Schools, college workshops and small sign or model shops want to cut and engrave acrylic, plywood, card and leather from large sheets on their own premises. They order from a catalogue, have no laser specialist, and put the machine in an ordinary room. They need a floor-standing CO2 laser cutting and engraving machine that one trained person can load, run and clean.

It will run about six hours a day in its own smoke and dust. Nobody may reach the beam while it fires, and leaking coolant must not reach the electrics. Chiller, air pump and extractor stand outside and belong to the customer.

The maker is a mid-sized machine builder with paint, machining, sheet-metal and welding shops. It has regular suppliers of castings, mouldings, pressings, extrusions, glass, motion parts and electronics.

| Item | Target or limit |
|---|---|
| Yearly volume | 600 |
| Works cost | at most €3,500 |
| Working area | 1300 x 900 mm |
| Laser power | 80 W |
| Sheet thickness, focused on its top | 2 to 25 mm |
| Load on the bed | 50 kg |
| Top speed | 800 mm/s across, 700 mm/s front to back |
| Repeatability | ±0.1 mm |
| Floor space, handles included | 2.1 x 1.6 m; must roll through a 1.6 m double door |
| Height with everything open | at most 2.1 m |
| Mass | at most 400 kg |
| Hand force to open for loading | at most 100 N; must stay open |
| Supply | 220 V single phase, 1000 W, from a 10 A socket |
| Customer's services | 150 mm exhaust hose; water and air hoses for 8 mm barbs |
| Laser safety | class 1 when closed, IEC 60825-1 |

The designer's answer:

**Move the beam, not the sheet**

The 1.6 m depth decides the layout. A bed that travels under a fixed head needs twice 900 mm, or 1800 mm, before any cabinet is added. So the sheet lies still and mirrors carry the beam to it.

The laser could ride on the gantry, which would shorten the beam's path. But an 80 W glass tube is 1250 mm long and weighs about 2.8 kg, and water and 18 kV would have to follow it through a cable chain. It stays fixed at the rear, across the machine. One mirror turns the beam forward, one on the gantry turns it across, and one on the head turns it down.

The price is a path that varies. From tube to head it is about 0.57 m at the near corner and 2.77 m at the far one, so the spot will differ between them.

**An 80 W source within €3,500**

A radio-frequency metal tube lasts longer, but would take most of the cost aim. I choose a water-cooled glass tube and treat it as a service part. It lies in two acetal saddles under its own locked cover, behind a steel partition that keeps smoke off the glass.

Each 25 mm mirror is held on three fine-threaded brass adjusters and two springs. The plate's 23 mm aperture passes 14.8 mm at 45 degrees, for a beam of 12 mm.

**What the axes must push**

The head with its carriage is estimated at 0.8 kg and the gantry at 11 kg. I want 700 mm/s within 50 mm front to back, which is 4.9 m/s². The Y rotor (320 g, 35 mm diameter) acts like another 1.5 kg, so the force is 13.3 x 4.9 = 65 N. Across, 800 mm/s within 25 mm is 12.8 m/s². With 0.9 kg for the rotor that takes 22 N.

Both axes use NEMA 23 steppers, a 20 to 40 tooth belt reduction and a 24-tooth pulley of 11.46 mm pitch radius. Force is torque x 2 x 0.9 / 11.46 mm. With 0.65 N·m left at top speed, Y has 100 N; with 0.38 N·m, X has 60 N. The reduction also serves repeatability: a 200-step motor moves 0.18 mm per full step, against 0.36 mm if it drove the pulley directly. Microstepping does the rest.

**Keeping a 1.5 m gantry square**

The Y rails are 1540 mm apart, so both ends must be driven. Two motors could lose steps separately and rack the gantry, and they cost a second motor and driver. One motor drives both belts through a 12 mm cross shaft. At 50 N per side the shaft twists 0.005 rad, which is 0.06 mm at the belt.

That shaft, 1414 mm long and held only at its ends, would whirl at about 730 rpm, and 833 mm/s turns it at 694 rpm. A pillow block at the middle removes the problem. The couplings clamp on plain shaft ends, so one is slackened to set the gantry square.

**One section for three beams**

A 50 mm square steel tube with a 3 mm wall would weigh 7.5 kg as the gantry beam. A 6063 extrusion with 4 mm walls weighs 4 kg. As the head crosses mid-span, 8 N bends it 0.03 mm. Ribs give 8 mm of thread for the rail screws. The two Y beams use the same section, so one die serves all three.

Size 15 profile rails with wipers, and sealed bearings, suit the smoke. Rubber buffers stand 6 mm beyond each end of travel.

**Focus without a lifting bed**

A lifting table needs four synchronised screws. The brief asks for only 23 mm of range, so the lens barrel slides 30 mm in its sleeve and a thumb screw locks it. The focus then lies between 1.4 and 31.4 mm above the blades.

The bed has thirty aluminium knife blades, 45 mm apart, lying loose in folded combs. Under 50 kg spread over all of them, each carries about 17 N and sags 0.24 mm. The bed frame is clamped between nuts on four M10 studs, which also level it.

**Smoke out, crumbs down**

A hopper under the bed leads offcuts to a drawer. Smoke leaves through 169 holes of 10 mm in the hopper's back, 133 cm² in all, against 167 cm² in the exhaust spigot. The spigot's cover unscrews, so the space behind can be vacuumed.

**A lid that stays under 2.1 m**

A lid hinged at the rear edge would be 1360 mm deep and reach about 2.3 m at 65 degrees. I hinge it 180 mm behind the middle, and its highest corner reaches 1.82 m.

Shut, the lid takes 85 N·m. Its two 250 N gas springs then work on a lever of only 17 mm. Compressed, they push about 30% harder, and give about 11 N·m. That leaves about 85 N at the handle. The windows are 4 mm acrylic, which absorbs this wavelength.

**Sheet, tube and no press tools**

At 600 a year, pressing dies for panels this large would not pay back. The frame is sawn square tube, 40 x 40 mm, with 3 mm walls in the upper ties and the bearers of the Y beams and laser tube, and 1.5 mm elsewhere. Panels are laser-cut and folded from sheet, mostly 1.5 mm, with one inside bend radius of 3 mm on almost all bends. Welded bodies are powder-coated whole.

Plates on the axes are laser-cut aluminium with their fits machined afterwards. Mirror blocks and lens parts are milled or turned. Rails, belts, pulleys, motors, tube, mirrors, lens, supplies, controller and switches are bought.

Four castors rated 150 kg each carry the machine. The usual rule counts on only three of them, so each must take 133 kg at the 400 kg limit. Levelling feet take over once it is in place.

**Water, high voltage and open covers**

All water hose joints in the cabinet lie inside a welded 20 mm dam, and two slots in the rear panel let a leak out. Supplies, drivers, controller and interlock board sit on one plate in the right-hand bay, outside the dam.

Lid, front sill, tube cover and drawer each have a switch with two contacts. One set, with the water flow switch, releases the laser supply through a relay. The other goes to the controller, which stops the axes and the fire signal. The emergency stop drops a contactor that feeds motors, laser and controller.

One cable chain beside the right Y rail brings the air hose, the X motor and home-switch cables and the pointer wire to the gantry. A second, behind the beam, takes hose and pointer wire to the head.

**Building and servicing it**

The lower body is bolted to its pedestals, then bed, Y beams, cross shaft and gantry go in from above. The Y beams are screwed from below through 10 mm holes, so they can be shifted 2 mm each way and shimmed with the gantry in place. Tube and first mirror follow, then the hood, lid and tube cover. The electrical plate slides in from the side. Screwed covers on both sides open the drives and the bay.

**Check against the brief**

- Working area, 1300 x 900 mm: met.
- Laser power, 80 W: met by the tube's rating.
- Sheet thickness: met, 1.4 to 31.4 mm; the bed's nuts take up the lens's tolerance.
- Bed load, 50 kg: met when spread; the blades sag 0.24 mm and the cross tubes at most about 0.7 mm. Concentrated on two blades it would bend them about 6 mm. The buyer has yet to be asked about such loads; they would need deeper blades.
- Speed: met by calculation, 1000 and 833 mm/s, with 38 and 35 N left for friction.
- Repeatability: to be tested. The steppers run without encoders, so a lost step goes unseen until the next homing.
- Floor space and door: met, 1847 x 1444 mm over screw heads and handles.
- Height open: met, 1.82 m.
- Mass: met by estimate. The budget is 300 kg; the pieces add up to about 330 kg, to be weighed.
- Opening force: met by estimate, 85 N, and the springs hold the lid open with about 113 N·m against less than 85.
- Supply: 220 V met, and the 10 A socket too, as 1000 W is 4.5 A. The units' ratings add up to 909 W before conversion losses, or about 1010 W at 90% efficiency. The real draw has to be worked out, and 1000 W is to be tested; if it is exceeded, the motor current must come down.
- Services: met by a 150 mm spigot and three 8 mm barbs.
- Class 1: to be tested.
- Coolant: met for drips, which the dam holds and drains. A jet from a loose hose could clear it and reach the deck's cable holes; they need a splash guard, which is not drawn.
- Six hours a day in smoke: not shown. An endurance run must set the cleaning and greasing intervals.
- Works cost: not costed; parts and shop hours must be added up before release. The glass tube, single Y motor, shared beam section, fixed bed and lack of press tools serve it.
- Volume, 600 a year: suits these processes.

I accept three weak spots. An emergency stop ends the job. Only the front opens for long boards, and the beam is locked while the sill is out. Objects much taller than the sheet limit do not fit under the nozzle.

Below 18 degrees the lid sinks by itself against the springs' damping, and its front edge can trap fingers on the sill with about 85 N. Safe closing is therefore missed. Before release the lid must get dampers that brake the last 280 mm of its front edge, on the way down only. More damping in the gas springs would not do: shut, 74 N·m remain, and on a lever of 17 mm each spring would have to hold back about 2.2 kN. The dampers' force and stroke have to be worked out, and seats for them on a longer lever, clear of the gantry. Dampers slow the lid but do not lighten it, so the closing must be tested for the 85 N at rest as well. The model does not have these dampers yet.

design.py (build123d, millimetres) builds the pieces and their assembly, and ends with product, the parts list, where each made piece names the folder of its shop programs. Its other words: bodies: what moves as one, the first standing still; joins: how the copies of a body hold; joints: a tree, each at 0 in the pose drawn; stops: copies that meet at the end of a range; loops: pins that close a linkage; couples: gears, screws, belts and cables; cables: drawn only; order: each copy with the way it comes from, and how far; show: about six seconds of the product at work; slings: cloth or cord fast to two bodies; carries: the load of its use; yearly: how many are made in a year; spec: the ratings, loads, sizes and flows of such a product; drives: what moves each axis; tools: tool points with their payload. Part 1 of 5:

FILE: design.py
"""CO2 laser cutter and engraver: 80 W glass tube, one flying head, 1300 x 900 blade bed."""

from functools import cache
from math import atan2, cos, degrees, hypot, pi, radians, sin, sqrt, tan

from build123d import *


UP, DOWN, RIGHT, LEFT, BACK, FRONT = (0, 0, 1), (0, 0, -1), (1, 0, 0), (-1, 0, 0), (0, 1, 0), (0, -1, 0)
SIDES = (1, -1)  # right, left
PITCH = {3: 0.5, 4: 0.7, 5: 0.8, 6: 1.0, 8: 1.25, 10: 1.5, 12: 1.75}
CLEAR = {3: 3.4, 4: 4.5, 5: 5.5, 6: 6.6, 8: 9, 10: 11, 12: 13.5}
CLINCH_HOLE = {4: 5.4, 5: 6.4, 6: 8.7}
RIVET_NUTS = {5: (7, 13)}  # hole and length
STANDOFF_HOLE = {3: 4.2, 5: 7.1}

# Cabinet. Its panels are drawn about the machine's datum: on the floor, under the middle.
T, BEND = 1.5, 3  # sheet, and the inside radius of every bend
X_OUT, Y_OUT, Z_TOP = 920, 680, 1080
INSET = 12  # of the lower band
X_BAND, Y_BAND = X_OUT - INSET, Y_OUT - INSET
Z_BASE, Z_WAIST, Z_SILL, Z_SEAM, Z_KNEE = 390, 612, 751, 783, 985
Y_BROW = -530  # where the slope meets the top
X_HOUSING = 680  # inner face of the side housings
FLANGE, LAND = 25, 0.5  # a tapered flat keeps a land beside its bends
GAP = 3  # round the lid, the sill and the tube cover
PROFILE = [(Y_OUT, Z_SEAM), (Y_OUT, Z_TOP), (Y_BROW, Z_TOP), (-Y_OUT, Z_KNEE), (-Y_OUT, Z_SEAM)]
SLOPE = Plane((0, (Y_BROW - Y_OUT) / 2, (Z_TOP + Z_KNEE) / 2), x_dir=RIGHT, z_dir=(0, Z_KNEE - Z_TOP, Y_BROW + Y_OUT))
Y_PARTITION = 510  # front of the tube compartment
Z_DECK = 742
Y_BACK_DECK = 340
SEAM_SCREWS = [(X_OUT - 14, y) for y in (-400, 0, 400)]
BAY_OPENING, BAY_BOTTOM, BAY_TOP = 1110, 438, 715
SKIRT_SCREWS, BAY_SCREWS = [(s * 566, z) for s in SIDES for z in (450, 570)], [(s * y, 726) for s in SIDES for y in (190, 566)]
HATCH, Z_HATCH = (900, 200), 930  # service opening in each housing
HATCH_SCREWS = [(y, Z_HATCH + s * (HATCH[1] / 2 + 11)) for y in (-440, 0, 440) for s in SIDES]
COVER_LAP = 21

# Frame of square tube
TUBE, TUBE_R, WALL, THICK_WALL, FLOOR_T = 40, 4, 1.5, 3, 1
X_IN, Y_IN, Z_FLOOR = X_BAND - T, Y_BAND - T, Z_BASE + FLOOR_T
X_POSTS, Y_POST = (685, X_IN - TUBE / 2), Y_IN - TUBE / 2
X_BAY = X_POSTS[0] + TUBE / 2  # wall between the hopper and a side bay
Z_RAILS, Z_TIES = Z_FLOOR + TUBE / 2, Z_DECK - T - TUBE / 2
POST_LENGTH, BEARER_LENGTH = Z_TIES - Z_RAILS - TUBE, 2 * Y_POST - TUBE
Z_BED_BEARER = 630
Y_TUBE_BEARER, Z_TUBE_BEARER, TUBE_BEARER_LENGTH = 592, 845, 1660
VENT = 3.5
BEAM_PLAY, BEAM_ACCESS = 10, 20  # holes in a rail bearer's top and bottom: a Y beam shifts 2 mm each way, and is shimmed level
DAM, X_DAM, Y_DAM, SCUPPER, X_SCUPPER = 20, 680, Y_PARTITION + 4, (30, 5), 500  # leaking coolant leaves through the rear panel

# Pedestals
PED_W, X_PED = 235, 782.5
Z_FOOT, Z_STEP, Y_STEP, Y_FOOT = 110, 340, 655, 590
PED_FLANGE, PED_BLEND = 85, 20  # the foot sweeps into the step
Y_PED_BOLTS, X_PED_BOLT, PED_BAR = 500, 50, (50, 10)  # bars over the floor and under the flanges take the bolts
PED_BOLTS = [(x, y) for x in (-X_PED_BOLT, X_PED_BOLT) for y in (-Y_PED_BOLTS, Y_PED_BOLTS)]
Y_CASTOR, Y_LEVELLER, CASTOR_PLATE = 385, 265, (230, 50, 12)

# Hopper, drawer and sill
HOPPER_X, HOPPER_TOP, Z_BED_SEAT = X_POSTS[0] - TUBE / 2, Z_BED_BEARER + 14, Z_BED_BEARER + TUBE / 2
Y_HOPPER = -Y_POST + TUBE / 2 + T
MOUTH_X, MOUTH_Y, MOUTH_Z = 190, -190, 484
GRILLE_HOLE, GRILLE_PITCH, GRILLE_RINGS = 10, 13, 7
TRAY_W, TRAY_T, Y_TRAY, Z_TRAY, TRAY_PLAY = 400, 1, 240, 470, 2  # the tray reaches under the grille
Y_BASE_TIE, RUNNER_FOOT, RUNNER_PLAY = Y_TRAY + TUBE, 24, 1.5
X_DRAWER_RAIL = TRAY_W / 2 + TRAY_PLAY + TUBE / 2
DRAWER_FRONT, Z_DRAWER = (412, 93), 438.5
PULL, PULL_HOLE = (104, 42), (96, 34)
SILL_H, SILL_D, X_LID = 68, 20, X_HOUSING - GAP
SILL_PEGS = [(s * 500, -Y_OUT + 12) for s in SIDES]
LATCH, X_LATCH, Z_LATCH = (48, 28), 644, 795
LATCH_STUDS = [(-34, s * 8) for s in SIDES]
SPIGOT_D, SPIGOT_WALL, SPIGOT_LENGTH, Z_SPIGOT = 150, 2, 45, 510  # takes a 150 mm exhaust hose
CLEAN_OUT, CLEAN_OUT_LAP = (400, 150), 12  # opening in the rear panel
CLEAN_OUT_SCREWS = [(a * (CLEAN_OUT[0] / 2 + CLEAN_OUT_LAP), Z_SPIGOT + b * 60) for a in SIDES for b in SIDES]

# Bed
Z_BED, BLADES, BLADE_PITCH, BLADE_T, BLADE_H = 755, 30, 45, 5, 30
BED_FRONT, BED_REAR, BED_X = -624, 330, 703
COMB_W, COMB_H, COMB_SLOT = 36, 33, BLADE_T + 0.4  # the slots are masked for coating
Y_BED, BED_LENGTH = (BED_FRONT + BED_REAR) / 2, BED_REAR - BED_FRONT
BLADE_LENGTH = BED_LENGTH - 2 * T - 3
Z_BED_CROSS = Z_BED - 1.5 * TUBE
Y_BED_STUDS = (BED_FRONT + TUBE / 2, BED_REAR - TUBE / 2)
WELD_NUT_HOLE = 12.5  # takes the pilot of a weld nut DIN 929 M10
BED_ACCESS = 25  # for a socket spanner on the nuts that clamp the bed

# Lid, tube cover and gas springs
LID_OPEN, COVER_OPEN = 65, 167
Y_LID, Y_COVER = 180, 540  # the lid's rear edge; the rear edge of the fixed top
X_COVER, HOOD_LIP = 877, 30  # the lip under the lid's hinges bears a pull of 150 N on the handle at 70 MPa
HINGE, HINGE_LEAF, HINGE_RISE, HINGE_HOLES, HINGE_REACH = 80, 3, 4, 50, 17
X_HINGES = (-500, 0, 500)
LID_AXIS, COVER_AXIS = (0, Y_LID + GAP / 2, Z_TOP + HINGE_RISE), (0, Y_COVER + GAP / 2, Z_TOP + HINGE_RISE)
LID_T, LID_TUBE = 1, (40, 20)  # skin, strips and the tubes' wall; the tubes
Z_LIP = Z_SILL + SILL_H + GAP
Z_UNDER_LID = Z_TOP - LID_T - LID_TUBE[1]
X_LID_RAIL, Y_CROSSBAR = X_LID - LID_TUBE[0] / 2, -500
MITRE_GAP = 1.2  # keeps the rails' corners out of the skin's bends
WINDOW, WINDOW_R, Y_WINDOW = (1090, 480), 45, -182
FRONT_WINDOW, FRONT_WINDOW_R = (1090, 80), 25
PANE_T, PANE_LAP, STRIP_W, STRIP_IN = 4, 28, 20, 18
STRIP_HOLES, END_STRIP_HOLES = [k * 260 for k in range(-2, 3)], [k * 195 for k in range(-1, 2)]
WINDOW_SCREWS = [(x, s * (WINDOW[1] / 2 + STRIP_IN)) for s in SIDES for x in STRIP_HOLES] + [(s * (WINDOW[0] / 2 + STRIP_IN), y) for s in SIDES for y in END_STRIP_HOLES]
FRONT_WINDOW_SCREWS = [(x, s * (FRONT_WINDOW[1] / 2 + STRIP_IN)) for s in SIDES for x in STRIP_HOLES]
HANDLE_HOLES, Z_HANDLE = 120, Z_LIP + 26
X_COVER_HANDLE, Z_COVER_HANDLE = 350, 825
LEDGE_W, PAD = 15, 3
# The balls, with the lid shut. The lid weighs 17 kg and takes 85 N m; the springs give 11 N m when it is shut and carry it from 18 degrees up.
STRUT_FOOT, STRUT_LUG = (643, -320, 1030), (615, -45, 1069)
STRUT_PAD, BOSS_THREAD, SPACER_D, Y_CHEEK_STEP = (140, 35, 6), 10, 8, -325
BALL_D, BALL_RISE, BALL_THREAD, LUG, STRUT_STROKE = 10, 12, 8, (60, 22, 10), 195
Z_LOCK, LOCK_D, LOCK_FLANGE = 812, 19, 23  # the cam turns in behind the rear panel's flange

# Axes. The gantry's sizes along y are taken from the head's axis.
X_TRAVEL, Y_TRAVEL, Y_FRONT_END = 1300, 900, -600
HEAD_X, HEAD_Y = -12, -20
BEAM, BEAM_WALL, BEAM_RIB = 50, 4, (16, 8)  # one extrusion for all three beams
X_GUIDE, Y_GUIDE = 770, 55  # the Y rails from the middle; the X rail behind the head
RAIL, RAIL_PITCH, RAIL_SEAT = 15, 60, 9.7  # size 15 profile rail
BLOCK, BLOCK_H, BLOCK_HOLES, WIPER = (61.4, 34), 28, 26, 8
WIPER_SCREWS = [(s * 12.5, 13) for s in SIDES]
OVERRUN, BUFFER, BUFFER_POST, BUFFER_H = 6, 30, 14, 20  # a rubber ring on a steel post takes a crash over 6 mm
PLATE_T = 8
Z_Y_RAIL = Z_DECK + BEAM
Z_END_PLATE = Z_Y_RAIL + BLOCK_H
Z_X_BEAM = Z_END_PLATE + PLATE_T
Z_X_RAIL = Z_X_BEAM + BEAM
Z_CARRIAGE = Z_X_RAIL + BLOCK_H
Y_MIDDLE = Y_FRONT_END + Y_TRAVEL / 2 + Y_GUIDE
X_RAIL_LENGTH, Y_RAIL_LENGTH = X_TRAVEL + 72, Y_TRAVEL + 72
X_RAIL_HOLES, Y_RAIL_HOLES = [(k - 11) * RAIL_PITCH for k in range(23)], [(k - 7.5) * RAIL_PITCH for k in range(16)]
X_BUFFER, Y_BUFFER = ((travel + BLOCK[0] + BUFFER) / 2 + OVERRUN for travel in (X_TRAVEL, Y_TRAVEL))
X_BEAM_END, X_BEAM_BOLTS = 850, (738, 835)
Y_BEAM_ENDS, Y_BEAM_BOLTS = (-615, 440), (-515, -215, 85, 385)
BLOCK_SCREWS = [(a * BLOCK_HOLES / 2, b * BLOCK_HOLES / 2) for a in SIDES for b in SIDES]
SINK_D, SINK = 8, 4.4  # counterbore of an M4 cap screw
END_PLATE_IN, END_PLATE_OUT, END_PLATE_HALF, END_PLATE_NOSE = 45, (114, 80), 36, 53

# Belt drives, HTD 3M x 15: a 20 to 40 tooth reducer, then 24 teeth on the long belt
BELT_PITCH, BELT_W, BELT_T = 3, 15, 1.3  # the belts' backs; their teeth lie in the pulleys
MOTOR_TEETH, WHEEL_TEETH, DRIVE_TEETH = 20, 40, 24
PULLEY_D = {MOTOR_TEETH: 18.3, WHEEL_TEETH: 37.4, DRIVE_TEETH: 22.2}
PULLEY_HUB, PULLEY_LENGTH, PULLEY_MID = 8, 26, 17
REDUCER_CENTRES, MOTOR_SLIDE = 54.7, (-3, 1)  # for a belt of 201, which the motor tightens in its slots
BELT_R = PULLEY_D[DRIVE_TEETH] / 2 + BELT_T
SHAFT_RISE = BLOCK_H + PLATE_T + BELT_R  # of a pulley over the face that its idler stands on
Z_X_SHAFT, Z_Y_SHAFT = Z_X_RAIL + SHAFT_RISE, Z_DECK + SHAFT_RISE
X_REDUCER, X_IDLER = 790, -725
Y_SHAFT, Y_IDLER, X_Y_BELT = 470, -595, 824
MOTOR, MOTOR_HOLES, MOTOR_PILOT, MOTOR_SHAFT = 57, 47.14, 38.1, 8  # NEMA 23
MOTOR_SCREWS = [(a * MOTOR_HOLES / 2, b * MOTOR_HOLES / 2) for a in SIDES for b in SIDES]
X_MOTOR_LENGTH, Y_MOTOR_LENGTH = 56, 76
BEARING_BORE, BEARING_D, BEARING_W = 12, 28, 8  # 6001
FIXED_SEAT, LOOSE_SEAT, WAVE = BEARING_D - 0.01, BEARING_D + 0.01, 1  # N7; H7, with a wave washer behind the ring
REDUCER_T, REDUCER_HALF, BEARING_RIM, SHOULDER_D = 10, 30, 22, 24
X_REDUCER_BOLTS = [(s * 18, Z_X_BEAM + BEAM / 2 - Z_X_SHAFT) for s in SIDES]  # from the shaft
Y_REDUCER_BOLTS = [(y, Z_DECK + BEAM / 2 - Z_Y_SHAFT) for y in (-70, -45)]
REDUCER_DOWEL, DOWEL_RISE = (6, 60), 12.5  # two through the beam keep both bearing seats in line
X_REDUCER_DOWELS = [(x, y + DOWEL_RISE) for x, y in X_REDUCER_BOLTS]
Y_REDUCER_DOWELS = [(x, y + s * DOWEL_RISE) for (x, y), s in zip(Y_REDUCER_BOLTS, SIDES)]
SHAFT_MIDDLE, SLIP, FLAT, FLAT_LENGTH, CENTRE_DEPTH = 14, 0.04, 0.5, 8, 2.5
SEAT_END = BEAM / 2 + BEARING_W
X_SHAFT_END, Y_SHAFT_ENDS = 62, (-61, 63)
SMALL_BELT = (45, -15)  # the reducer belts of X and Y, along their shafts from the middle of the beam
COUPLING, CROSS_SHAFT = (30, 36), 1414  # the couplings clamp on plain ends: slack one to square the gantry
COUPLING_SLIT, COUPLING_SCREW, COUPLING_SEAT = 1.5, (10.5, 12), 4  # the screws: from its axis, and each way from its middle
PILLOW, PILLOW_RISE, PILLOW_BOLTS, PILLOW_SCREW = (71, 16, 6), 19, 56, 11  # KP001; without it the cross shaft would whirl at 730 rpm
RISER = (70, 20, Z_Y_SHAFT - Z_DECK - PILLOW_RISE)
CLAMP, CLAMP_T = (60, 36), 7.3
CLAMP_SETBACK = END_PLATE_HALF - CLAMP[0] / 2  # the Y clamps lie behind their blocks, clear of the idlers while the front buffers give
CLAMP_SCREWS = [(a * 24, b * 13) for a in SIDES for b in SIDES]
CLAMP_TEETH, CLAMP_TOOTH = 19, (2, 1.2)
BELT_BLOCK_H = Z_END_PLATE - Z_Y_SHAFT - BELT_R
FORK_T, FORK_IN, FORK_BACK, FORK_W = 3, 24, 22, 20
BRACKET, BRACKET_T, BRACKET_W = (60, 40), 6, 30  # steel angle
BRACKET_BACK, BRACKET_SCREWS = 32, (50, 62)  # behind the idler's axis

# Cable chains
CHAIN_WALL = 1.5
X_CHAIN, X_CHAIN_R, X_CHAIN_FIXED, X_CHAIN_BEND, Y_X_CHAIN = (24, 14), 38, 40, -378, 105
Y_CHAIN, Y_CHAIN_FIXED, Y_CHAIN_BEND, X_Y_CHAIN = (28, 20), -110, 235, 867
Y_CHAIN_R = (Z_X_BEAM - Z_DECK) / 2
CHAIN_END = 12  # from a chain's end to its two screws
TRAY_SCREWS, TRAY_LENGTH, Z_TRAY_SCREWS = (-600, -300, 0, 300, 600), 1490, 860
CHAIN_BRACKET_T, CHAIN_BRACKET_SCREWS = 3, [(s * 10, 82) for s in SIDES]

# Home switches. Each senses a steel bolt head across 1.7 mm, and trips 1 mm past the work area.
SENSOR, SENSOR_HOLES, SENSOR_DROP, SENSOR_LEAD = 18, 10.5, 38, 11  # drop: of its screws, under the moving plate
X_SENSOR, Z_X_SENSOR, Z_Y_SENSOR = 713, Z_CARRIAGE - SENSOR_DROP, Z_END_PLATE - SENSOR_DROP
X_TARGET, Y_TARGET = (X_SENSOR - X_TRAVEL / 2 - SENSOR_LEAD, Y_GUIDE - (BEAM + SENSOR) / 2), (-(BEAM + SENSOR) / 2, -43)
Y_SENSOR = Y_MIDDLE + Y_TRAVEL / 2 + Y_TARGET[1] + SENSOR_LEAD

# Optics
Z_BEAM, X_MIRRORS, Y_TUBE = 950, -790, 600
MIRROR_BLOCK, BLOCK_FRONT, BLOCK_BACK, BLOCK_PORT, PORT_D = 40, 24, 16, 17, 16
BLOCK_DOWN = Z_BEAM - Z_CARRIAGE - PLATE_T
MIRROR_GAP = 4.5  # from the mirror's face to the block's slanted face
BLOCK_BOLT = (-16, -24)
MIRROR_D, MIRROR_T, MIRROR_LIP, MIRROR_PLATE = 25, 3, 1, (48, 40, 10)
MIRROR_BACK = MIRROR_PLATE[2] - MIRROR_LIP
MIRROR_POCKET, MIRROR_APERTURE, RING_THREAD, RING_LENGTH, RING_BORE = 26, 23, (27, 1), 5, 16
RING_THREAD_END = MIRROR_T - 1.5 * RING_THREAD[1]  # the thread runs out beside the mirror, beyond the ring that clamps it
RING_PINS = [(s * 10.5, 0) for s in SIDES]
ADJUSTERS, MIRROR_SPRINGS = [(19, 14), (19, -14), (-19, 0)], [(-9, s * 15) for s in SIDES]
ADJUSTER_THREAD, ADJUSTER_LENGTH, KNOB = (4, 0.5), 18.5, (9, 7)
SPRING_D, SPRING_WIRE, SPRING_COILS, SPRING_FITTED, SPRING_FREE, SPRING_THREAD = 5.4, 0.7, 5, 8, 11, 10
# The beam is centred by shifts: the tube sideways and in height, the rear mirror along the tube and in height, the gantry's mirror fore and aft
SHIFT, MIRROR_FOOT, FOOT_SCREWS = 4, (64, 20), 44
POST_D, POST_STUD, POST_THREADS, POST_GAP, TOMMY_HOLE, TOMMY_DROP, POST_PAD = 20, 7, (15, 12), 6, 4.5, 20, (28, 64, 8)
Z_POST = Z_TUBE_BEARER + TUBE / 2 + POST_PAD[2]
POST_LENGTHS = [Z_BEAM - MIRROR_BLOCK / 2 - PLATE_T - z for z in (Z_POST + POST_GAP, Z_X_BEAM)]
POST_1, POST_2 = (X_MIRRORS - BLOCK_BOLT[1], Y_TUBE + BLOCK_BOLT[0]), (X_MIRRORS - BLOCK_BOLT[1], -BLOCK_BOLT[0])
SLEEVE_D, SLEEVE_LENGTH, SLEEVE_BORE, SLEEVE_FLANGE, SLEEVE_PILOT, SLEEVE_NOSE, SLEEVE_DEPTH = 30, 60, 22, (44, 5), 19.95, 12, 5
SLEEVE_SCREWS, SLEEVE_THREAD = [(18.5 * cos(radians(angle)), 18.5 * sin(radians(angle))) for angle in (60, 180, 300)], 9
DOWEL, DOWEL_DEPTH, DOWEL_HOLE, SLEEVE_HOLE = (0, 15), 6, 3.1, 20
Z_NOZZLE, FOCUS_RANGE, Z_FOCUS_SCREW = 780, (-18, 12), 856
NOZZLE_D, NOZZLE_CONE, NOZZLE_LENGTH, NOZZLE_THREAD, NOZZLE_SPIGOT = 26, 14, 28, (22, 1.5), 9
AIR_PORT, AIR_SEAT, AIR_FLAT = 21, 12, 12  # over the tip; the elbow's seal bears on a flat, so far out and so long
BARREL_D, BARREL_LENGTH, COLLAR, LENS_SEAT, LENS = 21.94, 82, 24, 18.2, (20, 2)
Z_BARREL = Z_NOZZLE + NOZZLE_LENGTH
LENS_RING_AT, LENS_KEY = NOZZLE_SPIGOT + 1, (2.5, 1.5)  # the ring keeps the lens in while the nozzle is off
BARREL_THREAD = LENS_RING_AT + RING_LENGTH + 0.5
POINTER_RING = 8
Z_POINTER = Z_BARREL + COLLAR - POINTER_RING / 2  # the air elbow turns under it when the nozzle is unscrewed
FOCUS_SLOT = (Z_FOCUS_SCREW - Z_BARREL - FOCUS_RANGE[1], Z_FOCUS_SCREW - Z_BARREL - FOCUS_RANGE[0])
SLOT_W, SLOT_FLOOR, SLOT_ENDS = 4.2, 9.8, 3
TUBE_D, TUBE_LENGTH, X_TUBE, SADDLE_SPAN = 80, 1250, -35, 680  # 80 W tube
SADDLE, CAP_W, LINER, SADDLE_SPLIT, SADDLE_BOLTS, CAP_SCREWS, CAP_THREAD = (148, 52, 20), 116, 2, 1.5, 130, 100, 21
SADDLE_FOOT = (30, 148, 6)
X_SADDLES = [X_TUBE + s * SADDLE_SPAN / 2 for s in SIDES]

# Controls on the right housing
KEYPAD, KEYPAD_HOLE, X_KEYPAD = (165, 115), (150, 100), 805
NOTICE, X_NOTICE = (125, 100), -805
SWITCH_HOLE = 22.3  # IEC 60947-5-1
STOP_BUTTON, KEY_SWITCH, START_BUTTON, USB_PANEL = (775, -435), (715, -470), (835, -440), (832, -492)
USB_HOLE, USB_SCREWS = (54, 18), 66

# Electrical bay. PANEL is the face of the mounting plate: x runs to the rear, y up.
PANEL_SIZE, PANEL_T, PANEL_STANDOFF = (1080, 250), 2, 10
PANEL = Plane((X_BAY + PANEL_STANDOFF + PANEL_T, 0, 570), x_dir=BACK, z_dir=RIGHT)
PANEL_SCREWS = [(u, s * 112) for u in (-528, 205, 528) for s in SIDES]
UNITS = {  # place; length, width, height; half the spacing of the screws
    "laser": ((365, -15), (280, 173, 97), (146, 60)),
    "motor supply": ((65, 62), (215, 115, 30), (113.5, 35)),
    "x driver": ((-135, 80), (118, 76, 34), (65, 20)),
    "y driver": ((-135, -5), (118, 76, 34), (65, 20)),
    "controller": ((-370, 60), (170, 110, 30), (91, 40)),
    "filter": ((-135, -85), (60, 45, 30), (36, 0)),
}
UNIT_SCREWS = sorted({(u + a * du, v + b * dv) for (u, v), _, (du, dv) in UNITS.values() for a in SIDES for b in SIDES})
DIN_RAIL, DIN_LENGTH, DIN_H = (68, -65), 240, 7.5  # EN 60715, 35 x 7.5
DIN_SCREWS = [(DIN_RAIL[0] + s * (DIN_LENGTH / 2 - 8), DIN_RAIL[1]) for s in SIDES]
DIN_UNITS = {"breaker": (150, (36, 82, 66)), "contactor": (100, (45, 76, 80)), "terminals": (50, (40, 60, 40)), "logic supply": (-5, (52, 90, 55))}
COIL_TERMINAL = 13  # the contactor's coil and holding contact are wired on its top, so far each way from the middle
BOARD, BOARD_T, BOARD_AT, BOARD_STANDOFF = (170, 80), 1.6, (-370, -70), 8
BOARD_PROPS = [(a * 24, b * 22) for a in SIDES for b in SIDES]  # behind the middle terminals
BOARD_HOLES = [(a * (BOARD[0] / 2 - 5), b * (BOARD[1] / 2 - 5)) for a in SIDES for b in SIDES] + BOARD_PROPS
BOARD_ROWS = {33: ("flow", "lid", "sill", "cover", "drawer", "controller"), -33: ("supply", "fan", "lamp", "pointer", "protect")}
BOARD_TERMINALS = {name: (-60 + 24 * k, v) for v, names in BOARD_ROWS.items() for k, name in enumerate(names)}
PANEL_EARTH, BODY_EARTHS, HOOD_EARTH, COVER_EARTH = (-235, -95), [(580, 600), (580, 540)], (730, 1040), (730, 590)
FAN, FAN_HOLES, FAN_AT = (120, 25), 105, (786, 510)
FAN_SCREWS = [(FAN_AT[0] + a * FAN_HOLES / 2, FAN_AT[1] + b * FAN_HOLES / 2) for a in SIDES for b in SIDES]
INLET_AT, INLET_HOLE, INLET_SCREWS = (760, 660), (28, 48), 40  # IEC 60320 C14, under the main switch
UNIONS = {"air": (835, 660), "water in": (400, 761), "water out": (-230, 761)}
GROMMET, SMALL_GROMMET = 34, 12  # holes
DECK_HOLES = {"chain": (X_Y_CHAIN, -175), "console": (872, -595), "rear": (860, 560), "high voltage": (729, 560)}
PARTITION_HOLE, BAY_WALL_HOLE, CHEEK_HOLE, SILL_HOLE = (664, 920), (-585, 470), (-405, 1040), (728, -590)
REED, REED_HOLES, REED_STANDOFFS, REED_OFFSET = (28, 14, 8), 18, (18, 8), 8  # a magnet lies over one end of its reed
LID_REED, COVER_REED, DRAWER_REED, X_SILL_REED = (-460, 1040), (895, 830), (150, Z_RAILS), 600
SILL_MAGNET = (X_SILL_REED - REED_OFFSET, -Y_OUT + 14)
FLOW_SWITCH, FLOW_SCREWS = (-420, 540), 44
FLOW_STUDS = [(FLOW_SWITCH[0] + s * FLOW_SCREWS / 2, FLOW_SWITCH[1] + 16) for s in SIDES]
LAMP, Y_LAMP = 600, 250
CLIP_RISE, BARB_GRIP = 6.5, 12  # a cable over its clip's pad; a hose on its barb


# ---------------------------------------------------------------- features

def at(x, y, z, way=UP, across=None):
    """A place whose z points along way."""
    return Location(Plane((x, y, z), x_dir=across or (BACK if abs(way[0]) == 1 else RIGHT), z_dir=way))


def both(half):
    return (-half, half)


def block(xs, ys, zs, mode=Mode.ADD):
    """A box between three pairs of faces."""
    with Locations(tuple(sum(pair) / 2 for pair in (xs, ys, zs))):
        Box(*(abs(b - a) for a, b in (xs, ys, zs)), mode=mode)


def pegs(d, points, way, length, mode=Mode.ADD):
    with Locations(*(at(*p, way) for p in points)):
        Cylinder(d / 2, length, align=(Align.CENTER, Align.CENTER, Align.MIN), mode=mode)


def holes(d, points, way, depth):
    pegs(d, points, way, depth, Mode.SUBTRACT)


def drilled(d, points, way, depth):
    """Blind holes that end in the point of a 118 degree drill."""
    holes(d, points, way, depth)
    with Locations(*(at(*(Vector(p) + Vector(way).normalized() * depth), way) for p in points)):
        Cone(d / 2, 0, 0.3 * d, align=(Align.CENTER, Align.CENTER, Align.MIN), mode=Mode.SUBTRACT)


def tapped(size, points, way, depth, pitch=None):
    """Blind threads, drilled three pitches deeper."""
    pitch = pitch or PITCH[size]
    holes(size, points, way, depth)
    drilled(size - pitch, points, way, depth + 3 * pitch)


def plate(plane, outline, t, radius=0, mode=Mode.ADD):
    """An outline with rounded corners, t thick along the plane's normal."""
    with BuildSketch(plane) as face:
        Polygon(*outline, align=None)
        if radius:
            fillet(face.vertices(), radius)
    extrude(face.sketch, t, dir=plane.z_dir, mode=mode)


def pads(plane, size, points, t, radius=0, mode=Mode.ADD):
    """Rectangles, t thick along the plane's normal."""
    with BuildSketch(plane) as face, Locations(*points):
        RectangleRounded(*size, radius) if radius else Rectangle(*size)
    extrude(face.sketch, t, dir=plane.z_dir, mode=mode)


def windows(plane, size, points, depth, radius=0):
    pads(plane, size, points, depth, radius, Mode.SUBTRACT)


def slots(plane, length, width, points, depth, rotation=0):
    with BuildSketch(plane) as face, Locations(*points):
        SlotOverall(length, width, rotation)
    extrude(face.sketch, depth, dir=plane.z_dir, mode=Mode.SUBTRACT)


def hexagon(flats, z0, z1, mode=Mode.ADD):
    with BuildSketch(Plane.XY.offset(z0)) as face:
        RegularPolygon(flats / 2, 6, major_radius=False)
    extrude(face.sketch, z1 - z0, mode=mode)


def turned(profile, mode=Mode.ADD):
    """(diameter, z) corners, revolved about z."""
    with BuildSketch(Plane.XZ) as half:
        Polygon(*((d / 2, z) for d, z in profile), align=None)
    revolve(half.sketch, Axis.Z, mode=mode)


def solid(profile):
    """An outer profile, closed along its axis."""
    return [(0, profile[0][1]), *profile, (0, profile[-1][1])]


def inward(path, by):
    """The path moved to its left."""
    corners = [Vector(p) for p in path]
    lefts = [Vector(0, 0, 1).cross(b - a).normalized() for a, b in zip(corners, corners[1:])]
    moved = [p + (u + v) * (by / (1 + u.dot(v))) for p, u, v in zip(corners, [lefts[0], *lefts], [*lefts, lefts[-1]])]
    return [(p.X, p.Y) for p in moved]


def fold(plane, path, *spans, t=T, radii=None):
    """Folded sheet. path: the corners of one face, with the metal on its left. spans: the two ends of each
    flat along the plane's normal (four figures if it tapers); a single span holds for all flats. radii: inside, at the corners that differ."""
    corners = [Vector(p) for p in path]
    ways = [(b - a).normalized() for a, b in zip(corners, corners[1:])]
    spans = [(s * 2)[:4] for s in (spans * len(ways))[:len(ways)]]
    turns = [0, *(atan2(u.cross(v).Z, u.dot(v)) for u, v in zip(ways, ways[1:])), 0]
    inside = [(radii or {}).get(corner, BEND) for corner in path]
    setbacks = [(r + t if turn > 0 else r) * tan(abs(turn) / 2) for r, turn in zip(inside, turns)]

    def spot(p, along):
        return plane.from_local_coords((p.X, p.Y, along))

    flats = []
    for k, (way, (a0, b0, a1, b1), turn) in enumerate(zip(ways, spans, turns[1:])):
        start, end, left = corners[k] + way * setbacks[k], corners[k + 1] - way * setbacks[k + 1], Vector(-way.Y, way.X) * t
        stations = [(start, a0, b0), *[(start + way * LAND, a0, b0), (end - way * LAND, a1, b1)] * (a0 != a1), (end, a1, b1)]
        face = Face(Wire.make_polygon([spot(p, a) for p, a, _ in stations] + [spot(p, b) for p, _, b in reversed(stations)]))
        flats.append(Solid.extrude(face, spot(left, 0) - plane.origin))
        if turn:
            a, b = max(a1, spans[k + 1][0]), min(b1, spans[k + 1][1])
            edge = Face(Wire.make_polygon([spot(end, a), spot(end, b), spot(end + left, b), spot(end + left, a)]))
            axis = Axis(spot(end + left * (inside[k + 1] + t if turn > 0 else -inside[k + 1]) / t, 0), plane.z_dir * (1 if turn > 0 else -1))
            flats.append(Solid.revolve(edge, abs(degrees(turn)), axis))
    add(flats)


def box_tube(length, wall, size=(TUBE, TUBE), radius=TUBE_R):
    """Rectangular tube along x, about its middle."""
    with BuildSketch(Plane.YZ) as section:
        RectangleRounded(*size, radius)
        RectangleRounded(size[0] - 2 * wall, size[1] - 2 * wall, radius - wall, mode=Mode.SUBTRACT)
    extrude(section.sketch, length / 2, both=True)


def frame_tube(length, wall=WALL):
    """A frame member, with the hole that vents it for welding."""
    box_tube(length, wall)
    holes(VENT, [(TUBE - length / 2, TUBE / 2, 0)], FRONT, wall)


def barbs(size, behind):
    """Spring clips on the long sides of a unit that snaps into a panel, behind the panel's back."""
    for s in SIDES:
        side = size[1] / 2
        windows(Plane.XY.offset(-behind - 14), (22, 2), [(0, s * (side - 2.2))], 14 + behind - 0.5)
        plate(Plane.YZ.offset(-8), [(s * (side - 0.5), -behind), (s * (side + 0.7), -behind), (s * (side - 0.5), -behind - 5)], 16)


# ---------------------------------------------------------------- frame

def make_base_rail():
    with BuildPart() as rail:
        frame_tube(2 * Y_IN)
    return rail.part


def make_base_tie():
    with BuildPart() as tie:
        frame_tube(2 * HOPPER_X)
        holes(2.2, [(DRAWER_REED[0] + x, -TUBE / 2, 0) for x in both(REED_HOLES / 2)], BACK, WALL)
    return tie.part


FRONT_TIE_LENGTH = HOPPER_X - X_DRAWER_RAIL + TUBE / 2
DRAWER_RAIL_LENGTH = Y_POST + Y_BASE_TIE - TUBE
RUNNER_LENGTH = DRAWER_RAIL_LENGTH + TUBE - 1
FLOOR_BAR_LENGTH = X_POSTS[1] - X_POSTS[0] - TUBE


def make_front_tie():
    with BuildPart() as tie:
        frame_tube(FRONT_TIE_LENGTH)
    return tie.part


def make_drawer_rail():
    with BuildPart() as rail:
        frame_tube(DRAWER_RAIL_LENGTH)
    return rail.part


def make_drawer_runner():
    """Its lip lies over the tray's side, and keeps the drawn tray from tipping."""
    with BuildPart() as runner:
        x, top, foot = TRAY_W / 2 + TRAY_PLAY, Z_TRAY + RUNNER_PLAY, Z_RAILS + TUBE / 2
        fold(Plane.XZ, [(MOUTH_X, top), (x, top), (x, foot), (x + RUNNER_FOOT, foot)], both(RUNNER_LENGTH / 2))
    return runner.part


def make_floor_bar():
    """About the pedestal's middle: it carries two bolts from base rail to base rail."""
    with BuildPart() as bar:
        start = X_BAY - X_PED
        block((start, start + FLOOR_BAR_LENGTH), both(PED_BAR[0] / 2), both(PED_BAR[1] / 2))
        holes(CLEAR[10], [(x, 0, PED_BAR[1] / 2) for x in both(X_PED_BOLT)], DOWN, PED_BAR[1])
    return bar.part


def make_post():
    with BuildPart() as post:
        frame_tube(POST_LENGTH)
    return post.part


def make_top_tie():
    with BuildPart() as tie:
        frame_tube(2 * X_IN, THICK_WALL)
        holes(RIVET_NUTS[5][0], [(s * X_Y_BELT, Y_IDLER - back + Y_POST, TUBE / 2) for s in SIDES for back in BRACKET_SCREWS], DOWN, THICK_WALL)
        holes(3, [(X_SILL_REED + x, 0, TUBE / 2) for x in both(REED_HOLES / 2)], DOWN, THICK_WALL)
    return tie.part


def make_rail_bearer():
    with BuildPart() as bearer:
        box_tube(BEARER_LENGTH, THICK_WALL)
        holes(BEAM_PLAY, [(y, 0, TUBE / 2) for y in Y_BEAM_BOLTS], DOWN, THICK_WALL)
        holes(BEAM_ACCESS, [(y, 0, -TUBE / 2) for y in Y_BEAM_BOLTS], UP, THICK_WALL)
    return bearer.part


def make_bed_bearer():
    with BuildPart() as bearer:
        box_tube(BEARER_LENGTH, WALL)
        holes(WELD_NUT_HOLE, [(y, 0, TUBE / 2) for y in Y_BED_STUDS], DOWN, WALL)
    return bearer.part


STUB_LENGTH = Z_TUBE_BEARER - TUBE / 2 - Z_DECK


def make_bearer_stub():
    with BuildPart() as stub:
        frame_tube(STUB_LENGTH)
    return stub.part


def make_tube_bearer():
    with BuildPart() as bearer:
        box_tube(TUBE_BEARER_LENGTH, THICK_WALL)
    return bearer.part


def make_post_pad():
    with BuildPart() as pad:
        pads(Plane.XY, POST_PAD[:2], [(0, 0)], POST_PAD[2], 3)
        holes(5, [(0, y, 0) for y in both(FOOT_SCREWS / 2)], UP, POST_PAD[2])
    return pad.part


# ---------------------------------------------------------------- lower body

FACING_FRONT = Plane((0, 0, 0), x_dir=FRONT, z_dir=LEFT)
Y_IN_TOP, X_IN_TOP = Y_OUT - T, X_OUT - T


def waisted(reach, bottom, top):
    """The body's side view: lower band, chamfer and upper band."""
    return [(reach - INSET, bottom), (reach - INSET, Z_WAIST - INSET), (reach, Z_WAIST), (reach, top)]


def make_floor():
    with BuildPart() as floor:
        block(both(X_IN), both(Y_IN), (Z_BASE, Z_FLOOR))
        holes(CLEAR[10], [(s * X_PED + x, y, Z_BASE) for s in SIDES for x, y in PED_BOLTS], UP, T)
    return floor.part


def make_front_panel():
    with BuildPart() as panel:
        path = [*waisted(Y_OUT, Z_BASE, Z_SILL), (Y_OUT - FLANGE, Z_SILL)]
        fold(FACING_FRONT, path, both(X_BAND), both(X_BAND) + both(X_OUT), both(X_OUT), both(X_HOUSING - 2))
        for s in SIDES:
            block((s * X_HOUSING, s * X_OUT), (-Y_OUT, -Y_IN_TOP), (Z_SILL - T - BEND, Z_SEAM))
        slots(Plane.XZ.offset(Y_IN_TOP), 6, 2, [(s * (X_HOUSING - 1), Z_SILL - T - BEND) for s in SIDES], T, 90)  # bend reliefs
        block(both(TRAY_W / 2 + TRAY_PLAY), (-Y_BAND, -Y_IN), (Z_BASE, Z_TRAY + TRAY_PLAY), Mode.SUBTRACT)
        holes(CLEAR[6], [(x, y, Z_SILL) for x, y in SILL_PEGS], DOWN, T)
        windows(Plane.XY.offset(Z_SILL - T), (20, 2 * (FLANGE - 8)), [(SILL_MAGNET[0], FLANGE - Y_OUT)], T, 2)  # for the sill's magnet
    return panel.part


def make_rear_panel():
    with BuildPart() as panel:
        path = [*waisted(Y_OUT, Z_BASE, Z_SEAM), (Y_OUT - LOCK_FLANGE, Z_SEAM)]
        fold(Plane.YZ, path, both(X_BAND), both(X_BAND) + both(X_OUT), both(X_OUT), both(X_OUT - FLANGE - 1))
        windows(Plane.XZ.offset(-Y_BAND), CLEAN_OUT, [(0, Z_SPIGOT)], T, 10)
        holes(CLINCH_HOLE[4], [(x, Y_BAND, z) for x, z in CLEAN_OUT_SCREWS], FRONT, T)
        windows(Plane.XZ.offset(-Y_OUT), SCUPPER, [(x, Z_DECK + SCUPPER[1] / 2) for x in both(X_SCUPPER)], T, 2)
        for x in range(-48, 49, 8):  # fan grille
            slots(Plane.XZ.offset(-Y_BAND), 2 * round(sqrt(56**2 - x**2)), 5, [(FAN_AT[0] + x, FAN_AT[1])], T, 90)
        holes(CLEAR[4], [(x, Y_BAND, z) for x, z in FAN_SCREWS], FRONT, T)
        windows(Plane.XZ.offset(-Y_OUT), INLET_HOLE, [INLET_AT], T, 2)
        holes(CLEAR[3], [(INLET_AT[0] + x, Y_OUT, INLET_AT[1]) for x in both(INLET_SCREWS / 2)], FRONT, T)
        holes(12.5, [(x, Y_OUT, z) for x, z in UNIONS.values()], FRONT, T)
    return panel.part


def make_exhaust_cover():
    """Carries the exhaust spigot, and opens the room under the hopper for a vacuum cleaner."""
    with BuildPart() as cover:
        pads(Plane.XY, (CLEAN_OUT[0] + 4 * CLEAN_OUT_LAP, CLEAN_OUT[1] + 2 * CLEAN_OUT_LAP), [(0, 0)], T, 8)
        holes(SPIGOT_D - 6, [(0, 0, 0)], UP, T)
        holes(CLEAR[4], [(x, z - Z_SPIGOT, 0) for x, z in CLEAN_OUT_SCREWS], UP, T)
    return cover.part


def bay_opening():
    windows(Plane.YZ.offset(X_IN), (BAY_OPENING, BAY_TOP - BAY_BOTTOM), [(0, (BAY_TOP + BAY_BOTTOM) / 2)], INSET + T, 10)


def make_side_skirt():
    with BuildPart() as skirt:
        block((X_IN, X_BAND), both(Y_IN), (Z_BASE, Z_WAIST - INSET))
        bay_opening()
        holes(CLINCH_HOLE[4], [(X_IN, y, z) for y, z in SKIRT_SCREWS], RIGHT, T)
    return skirt.part


def make_side_panel():
    with BuildPart() as panel:
        path = [*waisted(X_OUT, Z_BASE, Z_SEAM)[1:], (X_OUT - FLANGE, Z_SEAM)]
        fold(Plane.XZ, path, both(Y_IN) + both(Y_IN_TOP - 2), both(Y_IN_TOP), both(Y_IN_TOP - 2))
        bay_opening()
        holes(CLINCH_HOLE[4], [(X_IN, y, z) for y, z in BAY_SCREWS], RIGHT, INSET + T)
        holes(CLINCH_HOLE[5], [(x, y, Z_SEAM) for x, y in SEAM_SCREWS], DOWN, T)
    return panel.part


def make_bay_cover():
    with BuildPart() as cover:
        path = inward(waisted(X_OUT, BAY_BOTTOM - COVER_LAP, BAY_TOP + COVER_LAP), -T)
        fold(Plane.XZ, path, both(BAY_OPENING / 2 + COVER_LAP))
        slots(Plane.YZ.offset(X_BAND), 80, 5, [(s * (300 + 15 * k), 510) for s in SIDES for k in range(12)], T, 90)
        holes(CLEAR[4], [(X_IN, y, z) for y, z in SKIRT_SCREWS + BAY_SCREWS], RIGHT, INSET + 2 * T)
    return cover.part


def side_deck(s):
    block((s * X_BAY, s * X_IN_TOP), both(Y_IN_TOP), (Z_DECK - T, Z_DECK))
    holes(BEAM_PLAY, [(s * X_GUIDE, y, Z_DECK) for y in Y_BEAM_BOLTS], DOWN, T)
    holes(RIVET_NUTS[5][0] + 2.5, [(s * X_Y_BELT, Y_IDLER - back, Z_DECK) for back in BRACKET_SCREWS], DOWN, T)  # the rivet nuts' heads lie under the deck's face


def make_left_deck():
    with BuildPart() as deck:
        side_deck(-1)
    return deck.part


def make_right_deck():
    with BuildPart() as deck:
        side_deck(1)
        holes(GROMMET, [(x, y, Z_DECK) for x, y in DECK_HOLES.values()], DOWN, T)
        holes(SMALL_GROMMET, [(*SILL_HOLE, Z_DECK)], DOWN, T)
        holes(CLEAR[3], [(X_Y_CHAIN + x, Y_CHAIN_FIXED + CHAIN_END, Z_DECK) for x in both(6)], DOWN, T)
    return deck.part


def make_back_deck():
    with BuildPart() as deck:
        block(both(X_BAY), (Y_BACK_DECK, Y_IN_TOP), (Z_DECK - T, Z_DECK))
        holes(3, [(x, y, Z_DECK) for x, y in FLOW_STUDS], DOWN, T)
        holes(CLINCH_HOLE[6], [(0, Y_SHAFT + y, Z_DECK) for y in both(PILLOW_BOLTS / 2)], DOWN, T)
    return deck.part


def make_dam():
    """Welded tight to the back deck and the rear panel, round all the hose joints."""
    with BuildPart() as dam:
        fold(Plane.XY, [(-X_DAM, Y_IN_TOP), (-X_DAM, Y_DAM), (X_DAM, Y_DAM), (X_DAM, Y_IN_TOP)], (Z_DECK, Z_DECK + DAM))
    return dam.part


def bay_wall():
    low, high, inner = Z_TIES - TUBE / 2, Z_DECK - T, BEARER_LENGTH / 2
    plate(Plane.YZ, [(-Y_IN, Z_FLOOR), (Y_IN, Z_FLOOR), (Y_IN, low), (inner, low), (inner, high), (-inner, high), (-inner, low), (-Y_IN, low)], T)
    windows(Plane.YZ, (PED_BAR[0] + 1, 2 * PED_BAR[1] + 1), [(y, Z_FLOOR) for y in both(Y_PED_BOLTS)], T)


def make_left_bay_wall():
    with BuildPart() as wall:
        bay_wall()
    return wall.part


def make_right_bay_wall():
    """Carries the electrical plate."""
    with BuildPart() as wall:
        bay_wall()
        holes(STANDOFF_HOLE[5], [(0, u, PANEL.origin.Z + v) for u, v in PANEL_SCREWS], RIGHT, T)
        holes(SMALL_GROMMET, [(0, *BAY_WALL_HOLE)], RIGHT, T)
        holes(5, [(0, y, z) for y, z in BODY_EARTHS], RIGHT, T)
    return wall.part


HOPPER_RUN, HOPPER_DROP = HOPPER_X - 0.5 - MOUTH_X, HOPPER_TOP - MOUTH_Z


def make_hopper_front():
    with BuildPart() as front:
        block(both(HOPPER_X), (Y_HOPPER - T, Y_HOPPER), (MOUTH_Z - 2, Z_TIES - TUBE / 2 + 12))
    return front.part


def make_hopper_side():
    """Flat; x runs up the slope from the mouth."""
    with BuildPart() as side:
        slope = hypot(HOPPER_RUN, HOPPER_DROP)
        plate(Plane.XY, [(0, Y_HOPPER), (slope, Y_HOPPER), (slope, Y_BACK_DECK - 2), (slope - 1.5, Y_BACK_DECK - 2), (0, MOUTH_Y - 0.2)], T)
    return side.part


def make_hopper_back():
    """The fumes leave through its perforated circle; what falls through lands in the drawer."""
    with BuildPart() as back:
        path = [(Y_BACK_DECK, Z_DECK - T), (Y_BACK_DECK, HOPPER_TOP), (MOUTH_Y, MOUTH_Z)]
        fold(Plane.YZ, path, both(HOPPER_X - 2), both(HOPPER_X - 2) + both(MOUTH_X))
        face = Plane((0, (Y_BACK_DECK + MOUTH_Y) / 2, (HOPPER_TOP + MOUTH_Z) / 2), x_dir=RIGHT, z_dir=(0, -HOPPER_DROP, Y_BACK_DECK - MOUTH_Y))
        for ring in range(GRILLE_RINGS + 1):
            with Locations(face), Locations((0, 40)), PolarLocations(ring * GRILLE_PITCH, max(6 * ring, 1)):
                Cylinder(GRILLE_HOLE / 2, 4 * T, mode=Mode.SUBTRACT)
    return back.part


def make_exhaust_spigot():
    with BuildPart() as spigot:
        pegs(SPIGOT_D, [(0, 0, 0)], UP, SPIGOT_LENGTH)
        holes(SPIGOT_D - 2 * SPIGOT_WALL, [(0, 0, 0)], UP, SPIGOT_LENGTH)
    return spigot.part


# ---------------------------------------------------------------- pedestals

PED_PATH = [(-Y_STEP, Z_BASE), (-Y_STEP, Z_STEP), (-Y_FOOT, Z_STEP), (-Y_FOOT, Z_FOOT), (Y_FOOT, Z_FOOT), (Y_FOOT, Z_STEP), (Y_STEP, Z_STEP), (Y_STEP, Z_BASE)]


def make_pedestal_belly():
    with BuildPart() as belly:
        fold(Plane.YZ, PED_PATH, both(PED_W / 2), radii={(y, Z_STEP): PED_BLEND for y in both(Y_FOOT)})
        holes(CLEAR[12], [(0, s * y, Z_FOOT) for s in SIDES for y in (Y_CASTOR, Y_LEVELLER)], UP, T)
    return belly.part


def make_pedestal_side():
    with BuildPart() as side:
        x, z = PED_W / 2, Z_BASE - 20
        fold(Plane.XZ, [(x, z - 10), (x, Z_BASE), (x - PED_FLANGE, Z_BASE)], both(Y_STEP - T))
        with BuildSketch(Plane.YZ.offset(x - T)) as wall:
            Polygon(*((y, min(height, z)) for y, height in inward(PED_PATH, T)), align=None)
            fillet(wall.vertices().filter_by(lambda corner: abs(corner.X) > Y_FOOT or corner.Y < Z_STEP), BEND)
            fillet(wall.vertices().filter_by(lambda corner: abs(corner.X) < Y_FOOT and corner.Y > Z_STEP), PED_BLEND + T)
        extrude(wall.sketch, T, dir=RIGHT)
        holes(CLEAR[10], [(u, y, Z_BASE) for u, y in PED_BOLTS if u > 0], DOWN, T)
    return side.part


def make_pedestal_bar():
    """Lies under both flanges, and takes two bolts."""
    with BuildPart() as bar:
        Box(PED_W - 2 * (T + BEND), *PED_BAR)
        holes(10, [(x, 0, PED_BAR[1] / 2) for x in both(X_PED_BOLT)], DOWN, PED_BAR[1])
    return bar.part


def make_castor_plate():
    """Takes a castor or a foot, and spans the pedestal from wall to wall."""
    with BuildPart() as pad:
        Box(*CASTOR_PLATE)
        Cylinder(6, CASTOR_PLATE[2], mode=Mode.SUBTRACT)
    return pad.part


CASTOR_WHEEL, CASTOR_TRAIL = (80, 30), 30


def make_castor():
    """Its stem points up from the swivel's top face."""
    with BuildPart() as fork:
        axle = CASTOR_WHEEL[0] / 2 - Z_FOOT
        turned(solid([(62, -22), (62, -8), (54, -4), (24, -4), (24, 0), (12, 0), (12, 15)]))
        for x in (-19, 16):
            plate(Plane.YZ.offset(x), [(-24, -20), (24, -20), (CASTOR_TRAIL + 12, axle - 10), (CASTOR_TRAIL - 10, axle - 10)], 3, 4)
        pegs(10, [(-23, CASTOR_TRAIL, axle)], RIGHT, 46)
    return fork.part


def make_castor_wheel():
    with BuildPart() as wheel:
        d, half = CASTOR_WHEEL[0], CASTOR_WHEEL[1] / 2
        turned([(10.1, -half), (d - 8, -half), (d, 4 - half), (d, half - 4), (d - 8, half), (10.1, half)])
    return wheel.part


def make_levelling_foot():
    with BuildPart() as foot:
        turned(solid([(60, 0), (60, 6), (24, 16), (12, 16), (12, Z_FOOT + 30)]))
        hexagon(17, 16, 26)
    return foot.part


# ---------------------------------------------------------------- hood

def housing_top(s):
    fold(Plane.YZ, PROFILE, tuple(sorted((s * X_HOUSING, s * X_OUT))))
    block((s * X_HOUSING, s * (X_COVER + GAP)), (Y_COVER, Y_OUT), (Z_SEAM, Z_TOP), Mode.SUBTRACT)


def make_left_housing():
    with BuildPart() as housing:
        housing_top(-1)
    return housing.part


def make_right_housing():
    with BuildPart() as housing:
        housing_top(1)
        windows(SLOPE.offset(-T), KEYPAD_HOLE, [(X_KEYPAD, 0)], T, 2)
        holes(SWITCH_HOLE, [(x, y, Z_TOP) for x, y in (STOP_BUTTON, KEY_SWITCH, START_BUTTON)], DOWN, T)
        windows(Plane.XY.offset(Z_TOP - T), USB_HOLE, [USB_PANEL], T, 2)
        holes(CLEAR[3], [(USB_PANEL[0] + x, USB_PANEL[1], Z_TOP) for x in both(USB_SCREWS / 2)], DOWN, T)
        holes(STANDOFF_HOLE[3], [(COVER_REED[0] + x, Y_OUT, COVER_REED[1]) for x in both(REED_HOLES / 2)], FRONT, T)
    return housing.part

def make_right_housing_side():
    with BuildPart() as side:
        fold(Plane.XZ, [(X_OUT - FLANGE, Z_SEAM), (X_OUT, Z_SEAM), (X_OUT, Z_SEAM + 20)], both(Y_IN_TOP))
        plate(Plane.YZ.offset(X_IN_TOP), [(y, max(z, Z_SEAM + 10)) for y, z in inward(PROFILE, T)], T, BEND)
        windows(Plane.YZ.offset(X_IN_TOP), HATCH, [(0, Z_HATCH)], T, 10)
        holes(CLINCH_HOLE[4], [(X_OUT, y, z) for y, z in HATCH_SCREWS], LEFT, T)
        holes(CLEAR[5], [(x, y, Z_SEAM) for x, y in SEAM_SCREWS], UP, T)
    return side.part


def make_left_housing_side():
    with BuildPart() as side:
        add(make_right_housing_side())
        mirror(about=Plane.YZ, mode=Mode.REPLACE)
    return side.part


def make_hatch_cover():
    with BuildPart() as cover:
        pads(Plane.XY, [size + 2 * COVER_LAP for size in HATCH], [(0, 0)], T, 8)
        holes(CLEAR[4], [(y, z - Z_HATCH, 0) for y, z in HATCH_SCREWS], UP, T)
    return cover.part


def cheek():
    """A housing's inner wall: the gantry passes under it, and the sill's latch enters its notch."""
    _, _, brow, knee, _ = inward(PROFILE, T)
    notch, jamb, step, top = (-Y_OUT + 12.5, Z_LATCH + 5), -Y_OUT + 45, Y_CHEEK_STEP, Z_TOP - T
    edge = [(jamb, Z_SEAM), (jamb, 962), (jamb + 20, 982), (step, 982), (step, 1020), (step + 107, 1020), (step + 127, 1040), (Y_PARTITION, 1040)]
    plate(Plane.YZ, [(Y_PARTITION, top), brow, knee, (knee[0], notch[1]), notch, (notch[0], Z_SEAM), *edge], T, BEND)


def make_left_cheek():
    with BuildPart() as wall:
        cheek()
    return wall.part


def make_right_cheek():
    with BuildPart() as wall:
        cheek()
        holes(STANDOFF_HOLE[3], [(0, LID_REED[0] + y, LID_REED[1]) for y in both(REED_HOLES / 2)], RIGHT, T)
        holes(SMALL_GROMMET, [(0, *CHEEK_HOLE)], RIGHT, T)
    return wall.part


LID_PATH = [(Y_LID, Z_TOP), *PROFILE[2:4], (-Y_OUT, Z_LIP)]


def make_lid_ledge():
    with BuildPart() as ledge:
        fold(Plane.YZ, inward(LID_PATH, LID_T + LID_TUBE[1] + PAD), both(LEDGE_W / 2))
    return ledge.part


def make_strut_pad():
    """Spreads the gas spring's push along the cheek and into the ledge."""
    with BuildPart() as pad:
        pads(Plane.XY, STRUT_PAD[:2], [(0, 0)], STRUT_PAD[2], 3)
    return pad.part


BOSS_D, BOSS_LENGTH = 20, X_HOUSING - STRUT_PAD[2] - STRUT_FOOT[0] - BALL_RISE
BOSS = [(BOSS_D - 1, 0), (BOSS_D, 0.5), (BOSS_D, BOSS_LENGTH - 0.5), (BOSS_D - 1, BOSS_LENGTH)]


def make_strut_boss():
    with BuildPart() as boss:
        turned(solid(BOSS))
        tapped(8, [(0, 0, BOSS_LENGTH)], DOWN, BOSS_THREAD)
    return boss.part


def hinge_holes(y):
    return [(x + dx, y, Z_TOP) for x in X_HINGES for dx in both(HINGE_HOLES / 2)]


def make_hood_top():
    with BuildPart() as top:
        fold(Plane.YZ, [(Y_COVER, Z_TOP), (Y_LID + GAP, Z_TOP), (Y_LID + GAP, Z_TOP - HOOD_LIP)], both(X_HOUSING))
        holes(CLEAR[5], hinge_holes(LID_AXIS[1] + HINGE_REACH) + hinge_holes(COVER_AXIS[1] - HINGE_REACH), DOWN, T)
        holes(4, [(x, Y_LAMP, Z_TOP) for x in both(LAMP / 2 + 8)], DOWN, T)
    return top.part


def make_partition():
    """The rear wall of the work bay."""
    with BuildPart() as wall:
        x, z = X_OUT - FLANGE - 1, Z_SEAM + T + BEND
        half = [(x, Z_DECK), (x, z), (X_IN_TOP, z), (X_IN_TOP, Z_TOP - T)]
        plate(Plane.XZ.offset(-Y_PARTITION - T), half + [(-u, v) for u, v in reversed(half)], T)
        holes(30, [(X_MIRRORS, Y_PARTITION, Z_BEAM)], BACK, T)
        holes(GROMMET, [(PARTITION_HOLE[0], Y_PARTITION, PARTITION_HOLE[1])], BACK, T)
        holes(5, [(HOOD_EARTH[0], Y_PARTITION, HOOD_EARTH[1])], BACK, T)
    return wall.part


def make_tube_cover():
    with BuildPart() as cover:
        z = Z_SEAM + PAD
        fold(Plane.YZ, [(Y_OUT - 20, z), (Y_OUT, z), (Y_OUT, Z_TOP), (Y_COVER + GAP, Z_TOP)], both(X_COVER))
        holes(CLEAR[5], hinge_holes(COVER_AXIS[1] + HINGE_REACH), DOWN, T)
        holes(LOCK_D + 0.5, [(0, Y_OUT, Z_LOCK)], FRONT, T)
        holes(CLEAR[6], [(s * X_COVER_HANDLE + x, Y_OUT, Z_COVER_HANDLE) for s in SIDES for x in both(HANDLE_HOLES / 2)], FRONT, T)
        holes(5, [(*COVER_EARTH, Z_TOP)], DOWN, T)
    return cover.part


# ---------------------------------------------------------------- lid, drawn shut

def make_lid_skin():
    with BuildPart() as skin:
        fold(Plane.YZ, [(Y_LID, Z_TOP - 20), *LID_PATH, (-Y_OUT + 20, Z_LIP)], both(X_LID), t=LID_T)
        windows(Plane.XY.offset(Z_TOP - LID_T), WINDOW, [(0, Y_WINDOW)], LID_T, WINDOW_R)
        windows(SLOPE.offset(-LID_T), FRONT_WINDOW, [(0, 0)], LID_T, FRONT_WINDOW_R)
        holes(CLEAR[4], [(x, Y_WINDOW + y, Z_TOP) for x, y in WINDOW_SCREWS], DOWN, LID_T)
        holes(CLEAR[4], [SLOPE.from_local_coords(p) for p in FRONT_WINDOW_SCREWS], tuple(-SLOPE.z_dir), LID_T)
        holes(CLEAR[5], hinge_holes(LID_AXIS[1] - HINGE_REACH), DOWN, LID_T)
        holes(CLEAR[6], [(x, -Y_OUT, Z_HANDLE) for x in both(HANDLE_HOLES / 2)], BACK, LID_T)
    return skin.part


LID_TUBE_R = 3
Y_LID_BAR, Z_HANDLE_BAR = Y_LID - LID_T - LID_TUBE[0] / 2, Z_LIP + LID_T + LID_TUBE[0] / 2
CROSSBAR_LENGTH = 2 * (X_LID - LID_TUBE[0])
RAIL_PATH = inward([(Y_LID - LID_T - LID_TUBE[0], Z_TOP), *LID_PATH[1:3], (-Y_OUT, Z_LIP + LID_T + LID_TUBE[0])], LID_T + LID_TUBE[1] / 2)
SLOPE_ANGLE = degrees(atan2(Z_TOP - Z_KNEE, Y_BROW + Y_OUT))
RAIL_MITRES = (0, SLOPE_ANGLE / 2, (90 - SLOPE_ANGLE) / 2, 0)


def lid_rail_ends(k):
    """Where the cuts of the k-th side rail cross its axis, from its corner of the path."""
    length = (Vector(RAIL_PATH[k + 1]) - Vector(RAIL_PATH[k])).length
    return MITRE_GAP * (k > 0), length - MITRE_GAP * (k < 2)


def lid_rail(k):
    """Along x; its +z face lies against the skin."""
    start, end = lid_rail_ends(k)
    box_tube(2 * end + 100, LID_T, LID_TUBE, LID_TUBE_R)
    for x, way, mitre in ((start, 1, RAIL_MITRES[k]), (end, -1, RAIL_MITRES[k + 1])):
        split(bisect_by=Plane((x, 0, 0), z_dir=(way * cos(radians(mitre)), 0, sin(radians(mitre)))))


def make_lid_top_rail():
    with BuildPart() as rail:
        lid_rail(0)
    return rail.part


def make_lid_slope_rail():
    with BuildPart() as rail:
        lid_rail(1)
    return rail.part


def make_lid_lip_rail():
    with BuildPart() as rail:
        lid_rail(2)
    return rail.part
